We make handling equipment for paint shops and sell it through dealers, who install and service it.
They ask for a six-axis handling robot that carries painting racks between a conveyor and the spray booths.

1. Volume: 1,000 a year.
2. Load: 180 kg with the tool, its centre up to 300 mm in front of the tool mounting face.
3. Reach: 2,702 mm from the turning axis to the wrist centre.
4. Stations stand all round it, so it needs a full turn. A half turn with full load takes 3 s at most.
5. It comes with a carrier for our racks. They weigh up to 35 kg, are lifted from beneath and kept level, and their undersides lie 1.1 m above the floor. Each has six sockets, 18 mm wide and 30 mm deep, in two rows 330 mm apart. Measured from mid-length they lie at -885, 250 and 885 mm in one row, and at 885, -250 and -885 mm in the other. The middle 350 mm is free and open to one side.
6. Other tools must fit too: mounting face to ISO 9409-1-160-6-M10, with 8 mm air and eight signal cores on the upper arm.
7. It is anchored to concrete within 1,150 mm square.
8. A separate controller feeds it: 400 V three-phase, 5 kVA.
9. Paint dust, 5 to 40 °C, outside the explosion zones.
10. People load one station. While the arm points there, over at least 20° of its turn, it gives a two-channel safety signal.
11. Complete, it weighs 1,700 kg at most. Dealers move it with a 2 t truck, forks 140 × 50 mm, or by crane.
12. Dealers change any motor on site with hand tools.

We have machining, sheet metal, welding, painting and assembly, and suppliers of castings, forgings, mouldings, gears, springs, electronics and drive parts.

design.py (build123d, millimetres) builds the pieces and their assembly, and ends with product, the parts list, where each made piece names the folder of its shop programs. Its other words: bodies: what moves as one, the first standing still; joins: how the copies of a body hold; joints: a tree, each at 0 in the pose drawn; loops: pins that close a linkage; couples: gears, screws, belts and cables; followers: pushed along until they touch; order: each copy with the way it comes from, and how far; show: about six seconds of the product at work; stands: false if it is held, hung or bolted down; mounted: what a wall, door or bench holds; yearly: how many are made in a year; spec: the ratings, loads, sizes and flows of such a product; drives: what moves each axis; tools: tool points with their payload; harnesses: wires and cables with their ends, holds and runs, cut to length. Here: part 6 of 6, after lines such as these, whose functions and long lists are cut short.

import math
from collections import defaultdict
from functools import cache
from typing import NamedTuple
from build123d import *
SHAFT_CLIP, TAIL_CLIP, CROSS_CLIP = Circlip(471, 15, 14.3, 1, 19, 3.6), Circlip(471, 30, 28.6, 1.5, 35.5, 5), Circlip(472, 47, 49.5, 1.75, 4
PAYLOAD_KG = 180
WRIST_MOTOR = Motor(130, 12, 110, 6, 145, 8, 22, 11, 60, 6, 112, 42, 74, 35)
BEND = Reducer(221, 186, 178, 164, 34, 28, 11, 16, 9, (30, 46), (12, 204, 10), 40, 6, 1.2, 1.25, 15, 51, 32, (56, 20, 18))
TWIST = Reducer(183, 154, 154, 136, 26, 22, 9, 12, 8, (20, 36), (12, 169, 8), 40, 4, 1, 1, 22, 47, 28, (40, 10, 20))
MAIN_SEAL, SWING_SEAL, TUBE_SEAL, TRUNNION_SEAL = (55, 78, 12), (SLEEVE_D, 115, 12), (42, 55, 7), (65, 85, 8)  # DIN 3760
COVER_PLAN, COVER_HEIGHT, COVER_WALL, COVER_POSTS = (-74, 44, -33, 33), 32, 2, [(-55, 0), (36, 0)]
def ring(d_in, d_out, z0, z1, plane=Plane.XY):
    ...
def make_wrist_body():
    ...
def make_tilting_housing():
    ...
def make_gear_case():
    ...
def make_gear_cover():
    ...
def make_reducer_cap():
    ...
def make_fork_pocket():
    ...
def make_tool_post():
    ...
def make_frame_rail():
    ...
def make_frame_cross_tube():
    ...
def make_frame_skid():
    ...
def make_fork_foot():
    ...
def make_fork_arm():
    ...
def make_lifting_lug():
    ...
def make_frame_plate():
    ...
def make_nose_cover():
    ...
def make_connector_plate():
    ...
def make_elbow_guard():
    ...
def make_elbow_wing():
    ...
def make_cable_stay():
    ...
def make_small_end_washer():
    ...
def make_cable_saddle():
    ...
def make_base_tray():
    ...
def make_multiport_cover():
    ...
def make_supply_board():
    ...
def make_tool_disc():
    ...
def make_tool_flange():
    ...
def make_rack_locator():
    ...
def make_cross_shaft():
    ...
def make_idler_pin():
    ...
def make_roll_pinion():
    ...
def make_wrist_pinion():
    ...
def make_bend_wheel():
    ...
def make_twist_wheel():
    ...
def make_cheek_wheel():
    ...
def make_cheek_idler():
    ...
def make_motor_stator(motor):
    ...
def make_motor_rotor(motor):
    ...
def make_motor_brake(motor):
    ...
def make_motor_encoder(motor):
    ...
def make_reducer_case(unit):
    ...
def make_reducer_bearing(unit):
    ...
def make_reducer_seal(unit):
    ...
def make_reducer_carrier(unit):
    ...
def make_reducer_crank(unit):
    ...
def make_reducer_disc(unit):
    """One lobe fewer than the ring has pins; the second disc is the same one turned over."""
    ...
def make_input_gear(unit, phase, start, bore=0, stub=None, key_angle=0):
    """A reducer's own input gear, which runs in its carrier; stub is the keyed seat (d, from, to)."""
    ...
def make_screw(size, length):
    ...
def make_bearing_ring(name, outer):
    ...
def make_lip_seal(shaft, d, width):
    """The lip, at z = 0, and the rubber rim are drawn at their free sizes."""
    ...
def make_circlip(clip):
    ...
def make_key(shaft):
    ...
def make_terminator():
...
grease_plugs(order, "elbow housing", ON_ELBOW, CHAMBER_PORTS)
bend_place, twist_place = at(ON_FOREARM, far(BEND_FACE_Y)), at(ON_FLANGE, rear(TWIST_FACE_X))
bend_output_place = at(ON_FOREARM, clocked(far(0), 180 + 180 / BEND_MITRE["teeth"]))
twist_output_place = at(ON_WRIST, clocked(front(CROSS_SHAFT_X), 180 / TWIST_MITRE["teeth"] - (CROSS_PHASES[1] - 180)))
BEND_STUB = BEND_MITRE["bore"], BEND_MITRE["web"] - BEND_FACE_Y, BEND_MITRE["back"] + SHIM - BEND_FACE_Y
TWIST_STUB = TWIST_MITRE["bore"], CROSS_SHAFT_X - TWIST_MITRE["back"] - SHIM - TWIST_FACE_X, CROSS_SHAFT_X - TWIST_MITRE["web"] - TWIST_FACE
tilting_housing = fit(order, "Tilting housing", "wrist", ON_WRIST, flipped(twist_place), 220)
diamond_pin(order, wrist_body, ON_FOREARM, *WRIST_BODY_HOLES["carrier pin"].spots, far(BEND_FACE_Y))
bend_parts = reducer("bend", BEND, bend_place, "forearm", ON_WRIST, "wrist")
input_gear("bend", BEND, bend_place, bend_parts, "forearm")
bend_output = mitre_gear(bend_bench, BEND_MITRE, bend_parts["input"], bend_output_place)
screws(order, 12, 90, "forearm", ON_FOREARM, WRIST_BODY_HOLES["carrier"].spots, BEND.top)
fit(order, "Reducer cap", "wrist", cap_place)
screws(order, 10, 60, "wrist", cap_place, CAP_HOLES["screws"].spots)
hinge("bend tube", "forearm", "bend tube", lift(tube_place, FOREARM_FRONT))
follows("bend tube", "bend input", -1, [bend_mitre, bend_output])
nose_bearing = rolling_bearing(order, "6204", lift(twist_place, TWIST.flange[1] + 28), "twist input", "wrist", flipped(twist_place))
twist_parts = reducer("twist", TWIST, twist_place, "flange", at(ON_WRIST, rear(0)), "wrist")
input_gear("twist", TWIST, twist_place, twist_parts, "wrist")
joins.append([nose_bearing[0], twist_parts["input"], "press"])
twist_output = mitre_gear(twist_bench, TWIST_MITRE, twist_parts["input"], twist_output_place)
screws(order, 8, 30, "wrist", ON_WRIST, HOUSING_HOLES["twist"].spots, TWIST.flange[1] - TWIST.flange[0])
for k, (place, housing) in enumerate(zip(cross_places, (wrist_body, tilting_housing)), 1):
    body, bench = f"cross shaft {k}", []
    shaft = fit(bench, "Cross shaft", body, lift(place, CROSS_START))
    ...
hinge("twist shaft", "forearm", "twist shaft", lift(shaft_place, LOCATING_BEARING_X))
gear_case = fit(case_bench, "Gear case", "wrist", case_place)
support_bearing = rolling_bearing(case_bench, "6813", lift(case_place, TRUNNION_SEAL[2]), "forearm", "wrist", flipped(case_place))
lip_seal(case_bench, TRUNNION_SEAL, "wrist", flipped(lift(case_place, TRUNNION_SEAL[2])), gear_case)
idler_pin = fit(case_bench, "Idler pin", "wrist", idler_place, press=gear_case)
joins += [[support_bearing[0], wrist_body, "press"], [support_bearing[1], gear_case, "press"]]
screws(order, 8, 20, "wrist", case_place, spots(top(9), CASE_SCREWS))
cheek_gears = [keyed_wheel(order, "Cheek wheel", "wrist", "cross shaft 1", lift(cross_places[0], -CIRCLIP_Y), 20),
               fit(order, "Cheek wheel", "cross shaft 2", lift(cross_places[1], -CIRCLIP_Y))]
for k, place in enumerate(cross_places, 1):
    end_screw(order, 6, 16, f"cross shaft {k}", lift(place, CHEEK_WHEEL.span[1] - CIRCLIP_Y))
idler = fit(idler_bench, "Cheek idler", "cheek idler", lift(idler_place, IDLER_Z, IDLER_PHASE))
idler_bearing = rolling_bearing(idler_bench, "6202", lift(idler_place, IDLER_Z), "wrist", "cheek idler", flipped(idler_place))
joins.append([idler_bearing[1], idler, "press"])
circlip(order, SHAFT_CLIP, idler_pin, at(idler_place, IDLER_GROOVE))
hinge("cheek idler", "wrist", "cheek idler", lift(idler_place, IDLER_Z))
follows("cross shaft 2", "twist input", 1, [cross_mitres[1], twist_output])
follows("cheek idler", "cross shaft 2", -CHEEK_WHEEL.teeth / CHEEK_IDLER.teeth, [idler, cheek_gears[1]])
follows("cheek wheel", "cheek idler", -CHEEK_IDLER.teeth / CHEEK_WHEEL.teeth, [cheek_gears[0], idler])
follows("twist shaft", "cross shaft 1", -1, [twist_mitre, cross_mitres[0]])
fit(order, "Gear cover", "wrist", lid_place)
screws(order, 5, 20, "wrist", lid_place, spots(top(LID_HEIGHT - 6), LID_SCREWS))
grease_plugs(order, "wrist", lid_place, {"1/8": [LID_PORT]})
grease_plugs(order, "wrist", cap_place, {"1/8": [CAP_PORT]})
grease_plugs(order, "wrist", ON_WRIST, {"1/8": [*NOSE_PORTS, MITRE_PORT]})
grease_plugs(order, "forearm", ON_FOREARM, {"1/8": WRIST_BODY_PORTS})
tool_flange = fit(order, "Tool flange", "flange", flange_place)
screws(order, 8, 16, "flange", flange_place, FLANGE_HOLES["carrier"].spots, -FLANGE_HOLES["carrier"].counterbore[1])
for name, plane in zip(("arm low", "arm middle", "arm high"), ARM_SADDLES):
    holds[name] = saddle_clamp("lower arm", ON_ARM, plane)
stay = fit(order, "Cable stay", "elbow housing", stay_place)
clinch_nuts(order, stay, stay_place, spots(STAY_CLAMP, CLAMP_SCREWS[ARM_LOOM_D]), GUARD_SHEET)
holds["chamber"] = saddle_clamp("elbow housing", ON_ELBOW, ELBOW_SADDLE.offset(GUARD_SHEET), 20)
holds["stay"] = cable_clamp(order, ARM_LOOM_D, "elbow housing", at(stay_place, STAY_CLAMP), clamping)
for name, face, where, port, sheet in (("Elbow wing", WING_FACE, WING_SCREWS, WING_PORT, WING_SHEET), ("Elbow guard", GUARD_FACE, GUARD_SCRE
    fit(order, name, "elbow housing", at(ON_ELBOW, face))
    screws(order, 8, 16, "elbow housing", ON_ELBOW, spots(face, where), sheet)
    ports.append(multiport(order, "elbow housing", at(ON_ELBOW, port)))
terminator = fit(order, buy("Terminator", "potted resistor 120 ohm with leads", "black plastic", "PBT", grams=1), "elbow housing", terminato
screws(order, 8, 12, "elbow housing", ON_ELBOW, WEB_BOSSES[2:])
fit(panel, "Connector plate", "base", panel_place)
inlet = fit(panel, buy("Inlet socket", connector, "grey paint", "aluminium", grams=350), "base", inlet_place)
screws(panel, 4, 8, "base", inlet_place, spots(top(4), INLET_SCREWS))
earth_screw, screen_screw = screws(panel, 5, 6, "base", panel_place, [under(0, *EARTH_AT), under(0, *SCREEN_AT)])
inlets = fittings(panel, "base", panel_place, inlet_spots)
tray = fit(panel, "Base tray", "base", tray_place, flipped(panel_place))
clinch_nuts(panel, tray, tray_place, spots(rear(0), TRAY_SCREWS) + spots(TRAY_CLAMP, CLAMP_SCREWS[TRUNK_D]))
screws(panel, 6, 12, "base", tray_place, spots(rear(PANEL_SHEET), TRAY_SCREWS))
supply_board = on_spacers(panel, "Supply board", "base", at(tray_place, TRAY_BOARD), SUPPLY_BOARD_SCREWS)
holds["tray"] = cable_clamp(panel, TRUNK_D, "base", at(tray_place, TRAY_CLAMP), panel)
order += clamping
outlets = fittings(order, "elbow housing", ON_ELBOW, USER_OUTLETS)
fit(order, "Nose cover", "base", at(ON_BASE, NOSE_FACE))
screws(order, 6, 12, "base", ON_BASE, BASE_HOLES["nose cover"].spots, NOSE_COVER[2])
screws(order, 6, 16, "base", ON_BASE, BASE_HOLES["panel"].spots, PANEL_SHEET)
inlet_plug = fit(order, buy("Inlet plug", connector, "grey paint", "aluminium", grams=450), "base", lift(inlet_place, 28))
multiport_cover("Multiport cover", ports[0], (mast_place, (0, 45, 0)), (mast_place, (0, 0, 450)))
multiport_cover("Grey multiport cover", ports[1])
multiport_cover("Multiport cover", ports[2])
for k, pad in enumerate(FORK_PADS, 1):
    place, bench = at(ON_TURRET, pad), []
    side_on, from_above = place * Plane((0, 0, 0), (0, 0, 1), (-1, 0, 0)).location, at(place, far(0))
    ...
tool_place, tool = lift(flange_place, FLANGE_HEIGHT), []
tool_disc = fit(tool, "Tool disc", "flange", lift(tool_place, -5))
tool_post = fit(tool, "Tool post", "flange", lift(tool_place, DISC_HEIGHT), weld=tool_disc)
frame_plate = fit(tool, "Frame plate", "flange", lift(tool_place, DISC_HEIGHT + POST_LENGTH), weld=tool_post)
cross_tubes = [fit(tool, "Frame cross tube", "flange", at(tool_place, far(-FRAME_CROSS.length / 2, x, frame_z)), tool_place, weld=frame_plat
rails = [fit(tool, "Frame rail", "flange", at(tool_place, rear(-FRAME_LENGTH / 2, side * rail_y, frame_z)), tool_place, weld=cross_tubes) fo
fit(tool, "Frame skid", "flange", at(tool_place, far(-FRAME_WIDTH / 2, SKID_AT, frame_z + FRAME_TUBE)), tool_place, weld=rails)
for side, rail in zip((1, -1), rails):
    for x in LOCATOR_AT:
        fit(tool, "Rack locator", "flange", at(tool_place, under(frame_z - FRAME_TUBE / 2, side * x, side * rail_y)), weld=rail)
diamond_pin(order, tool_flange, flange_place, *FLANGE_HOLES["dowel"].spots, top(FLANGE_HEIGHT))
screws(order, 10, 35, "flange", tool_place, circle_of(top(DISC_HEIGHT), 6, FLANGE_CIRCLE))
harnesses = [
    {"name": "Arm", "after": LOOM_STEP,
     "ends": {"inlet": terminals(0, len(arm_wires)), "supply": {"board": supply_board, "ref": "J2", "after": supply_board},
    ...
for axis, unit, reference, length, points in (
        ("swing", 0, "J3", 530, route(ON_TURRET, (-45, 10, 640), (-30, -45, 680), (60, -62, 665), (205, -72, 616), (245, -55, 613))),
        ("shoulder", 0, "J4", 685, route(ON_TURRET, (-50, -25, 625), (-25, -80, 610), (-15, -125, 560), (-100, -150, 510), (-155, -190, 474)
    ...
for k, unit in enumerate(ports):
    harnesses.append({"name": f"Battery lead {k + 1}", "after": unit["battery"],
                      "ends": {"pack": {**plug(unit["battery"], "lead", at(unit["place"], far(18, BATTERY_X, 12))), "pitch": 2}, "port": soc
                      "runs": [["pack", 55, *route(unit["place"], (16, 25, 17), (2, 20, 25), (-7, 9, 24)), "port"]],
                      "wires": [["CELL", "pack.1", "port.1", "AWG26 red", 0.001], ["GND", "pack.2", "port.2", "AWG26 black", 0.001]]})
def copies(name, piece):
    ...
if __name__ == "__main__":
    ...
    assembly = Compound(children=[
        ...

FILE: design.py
        *copies("Bend wheel", make_bend_wheel()),  # Bend wheel
        *copies("Circlip 30", make_circlip(TAIL_CLIP)),  # Circlip 30
        *copies("Twist wheel", make_twist_wheel()),  # Twist wheel
        *copies("Bearing 6806 inner ring", make_bearing_ring("6806", outer=False)),  # Bearing 6806 inner ring
        *copies("Bearing 6806 outer ring", make_bearing_ring("6806", outer=True)),  # Bearing 6806 outer ring
        *copies("Small end washer", make_small_end_washer()),  # Small end washer
        *copies("Screw M6x16", make_screw(6, 16)),  # Screw M6x16
        *copies("Wrist body", make_wrist_body()),  # Wrist body
        *copies("Screw M8x35", make_screw(8, 35)),  # Screw M8x35
        *copies("Wrist motor stator", make_motor_stator(WRIST_MOTOR)),  # Wrist motor stator
        *copies("Wrist motor rotor", make_motor_rotor(WRIST_MOTOR)),  # Wrist motor rotor
        *copies("Wrist motor brake", make_motor_brake(WRIST_MOTOR)),  # Wrist motor brake
        *copies("Wrist motor encoder", make_motor_encoder(WRIST_MOTOR)),  # Wrist motor encoder
        *copies("Roll pinion", make_roll_pinion()),  # Roll pinion
        *copies("Sealing washer", ring(8.2, 14, 0, 1.5)),  # Sealing washer
        *copies("Screw M8x25", make_screw(8, 25)),  # Screw M8x25
        *copies("Wrist pinion", make_wrist_pinion()),  # Wrist pinion
        *copies("Tilting housing", make_tilting_housing()),  # Tilting housing
        *copies("Bend reducer case", make_reducer_case(BEND)),  # Bend reducer case
        *copies("Bend reducer carrier", make_reducer_carrier(BEND)),  # Bend reducer carrier
        *copies("Bend reducer seal", make_reducer_seal(BEND)),  # Bend reducer seal
        *copies("Bend reducer main bearing", make_reducer_bearing(BEND)),  # Bend reducer main bearing
        *copies("Bend reducer crankshaft", make_reducer_crank(BEND)),  # Bend reducer crankshaft
        *copies("Bend reducer disc", make_reducer_disc(BEND)),  # Bend reducer disc
        *copies("Bend reducer input gear", make_input_gear(BEND, sun_phases["bend"], BEND_STUB[2], 0, BEND_STUB, clock_angle(bend_place, bend_output_place))),  # Bend reducer input gear
        *copies("Reducer cap", make_reducer_cap()),  # Reducer cap
        *copies("Screw M10x50", make_screw(10, 50)),  # Screw M10x50
        *copies("Screw M10x60", make_screw(10, 60)),  # Screw M10x60
        *copies("Bearing 6204 inner ring", make_bearing_ring("6204", outer=False)),  # Bearing 6204 inner ring
        *copies("Bearing 6204 outer ring", make_bearing_ring("6204", outer=True)),  # Bearing 6204 outer ring
        *copies("Twist reducer case", make_reducer_case(TWIST)),  # Twist reducer case
        *copies("Twist reducer carrier", make_reducer_carrier(TWIST)),  # Twist reducer carrier
        *copies("Twist reducer seal", make_reducer_seal(TWIST)),  # Twist reducer seal
        *copies("Twist reducer main bearing", make_reducer_bearing(TWIST)),  # Twist reducer main bearing
        *copies("Twist reducer crankshaft", make_reducer_crank(TWIST)),  # Twist reducer crankshaft
        *copies("Twist reducer disc", make_reducer_disc(TWIST)),  # Twist reducer disc
        *copies("Twist reducer input gear", make_input_gear(TWIST, sun_phases["twist"], 4, 0, TWIST_STUB, clock_angle(twist_place, twist_output_place))),  # Twist reducer input gear
        *copies("Screw M8x30", make_screw(8, 30)),  # Screw M8x30
        *copies("Cross shaft", make_cross_shaft()),  # Cross shaft
        *copies("Key 6", make_key(20)),  # Key 6
        *copies("Circlip 47", make_circlip(CROSS_CLIP)),  # Circlip 47
        *copies("Gear case", make_gear_case()),  # Gear case
        *copies("Bearing 6813 inner ring", make_bearing_ring("6813", outer=False)),  # Bearing 6813 inner ring
        *copies("Bearing 6813 outer ring", make_bearing_ring("6813", outer=True)),  # Bearing 6813 outer ring
        *copies("Lip seal 65x85", make_lip_seal(*TRUNNION_SEAL)),  # Lip seal 65x85
        *copies("Cheek wheel", make_cheek_wheel()),  # Cheek wheel
        *copies("Cheek idler", make_cheek_idler()),  # Cheek idler
        *copies("Idler pin", make_idler_pin()),  # Idler pin
        *copies("Bearing 6202 inner ring", make_bearing_ring("6202", outer=False)),  # Bearing 6202 inner ring
        *copies("Bearing 6202 outer ring", make_bearing_ring("6202", outer=True)),  # Bearing 6202 outer ring
        *copies("Gear cover", make_gear_cover()),  # Gear cover
        *copies("Screw M5x20", make_screw(5, 20)),  # Screw M5x20
        *copies("Tool flange", make_tool_flange()),  # Tool flange
        *copies("Cable saddle", make_cable_saddle()),  # Cable saddle
        *copies("Cable stay", make_cable_stay()),  # Cable stay
        *copies("Elbow wing", make_elbow_wing()),  # Elbow wing
        *copies("Elbow guard", make_elbow_guard()),  # Elbow guard
        *copies("Terminator", make_terminator()),  # Terminator
        *copies("Air fitting", make_fitting((14, 10))),  # Air fitting
        *copies("Signal socket", make_fitting((20, 14))),  # Signal socket
        *copies("Screw M8x12", make_screw(8, 12)),  # Screw M8x12
        *copies("Connector plate", make_connector_plate()),  # Connector plate
        *copies("Inlet socket", make_inlet_socket()),  # Inlet socket
        *copies("Screw M4x8", make_screw(4, 8)),  # Screw M4x8
        *copies("Screw M5x6", make_screw(5, 6)),  # Screw M5x6
        *copies("Base tray", make_base_tray()),  # Base tray
        *copies("Supply board", make_supply_board()),  # Supply board
        *copies("Nose cover", make_nose_cover()),  # Nose cover
        *copies("Inlet plug", make_inlet_plug()),  # Inlet plug
        *copies("Cover spacer", ring(3.2, 6, 0, COVER_HEIGHT - COVER_WALL)),  # Cover spacer
        *copies("Multiport cover", make_multiport_cover()),  # Multiport cover
        *copies("Screw M3x35", make_screw(3, 35)),  # Screw M3x35
        *copies("Grey multiport cover", make_multiport_cover()),  # Grey multiport cover
        *copies("Fork foot", make_fork_foot()),  # Fork foot
        *copies("Fork arm", make_fork_arm()),  # Fork arm
        *copies("Fork pocket", make_fork_pocket()),  # Fork pocket
        *copies("Lifting lug", make_lifting_lug()),  # Lifting lug
        *copies("Screw M16x40", make_screw(16, 40)),  # Screw M16x40
        *copies("Tool disc", make_tool_disc()),  # Tool disc
        *copies("Tool post", make_tool_post()),  # Tool post
        *copies("Frame plate", make_frame_plate()),  # Frame plate
        *copies("Frame cross tube", make_frame_cross_tube()),  # Frame cross tube
        *copies("Frame rail", make_frame_rail()),  # Frame rail
        *copies("Frame skid", make_frame_skid()),  # Frame skid
        *copies("Rack locator", make_rack_locator()),  # Rack locator
        *copies("Screw M10x35", make_screw(10, 35)),  # Screw M10x35
    ])

product = {
    "name": "Six-axis handling robot on a pedestal",
    "yearly": 1000,
    "pieces": pieces,
    "bodies": bodies,
    "joins": joins,
    "joints": joints,
    "loops": loops,
    "couples": couples,
    "followers": followers,
    "drives": drives,
    "tools": [{"on": tool_flange, "at": point(tool_place), "payload_kg": PAYLOAD_KG}],
    "harnesses": harnesses,
    "order": order,
    "show": [{"move": dict(zip(AXES, angles)), "seconds": seconds} for *angles, seconds in
             ((0, 14, -8, 0, 22, 0, 1.2), (0, -24, -4, 0, -20, 0, 1.2), (185, -24, -4, 0, -20, 90, 2), (185, -5, 20, 30, -10, 180, 1.2), (0, 0, 0, 0, 0, 0, 2))],
    "stands": False,
    "mounted": feet + anchors,
    "spec": {"grams": 1_420_000, "volts": 400, "watts": 5000},
}
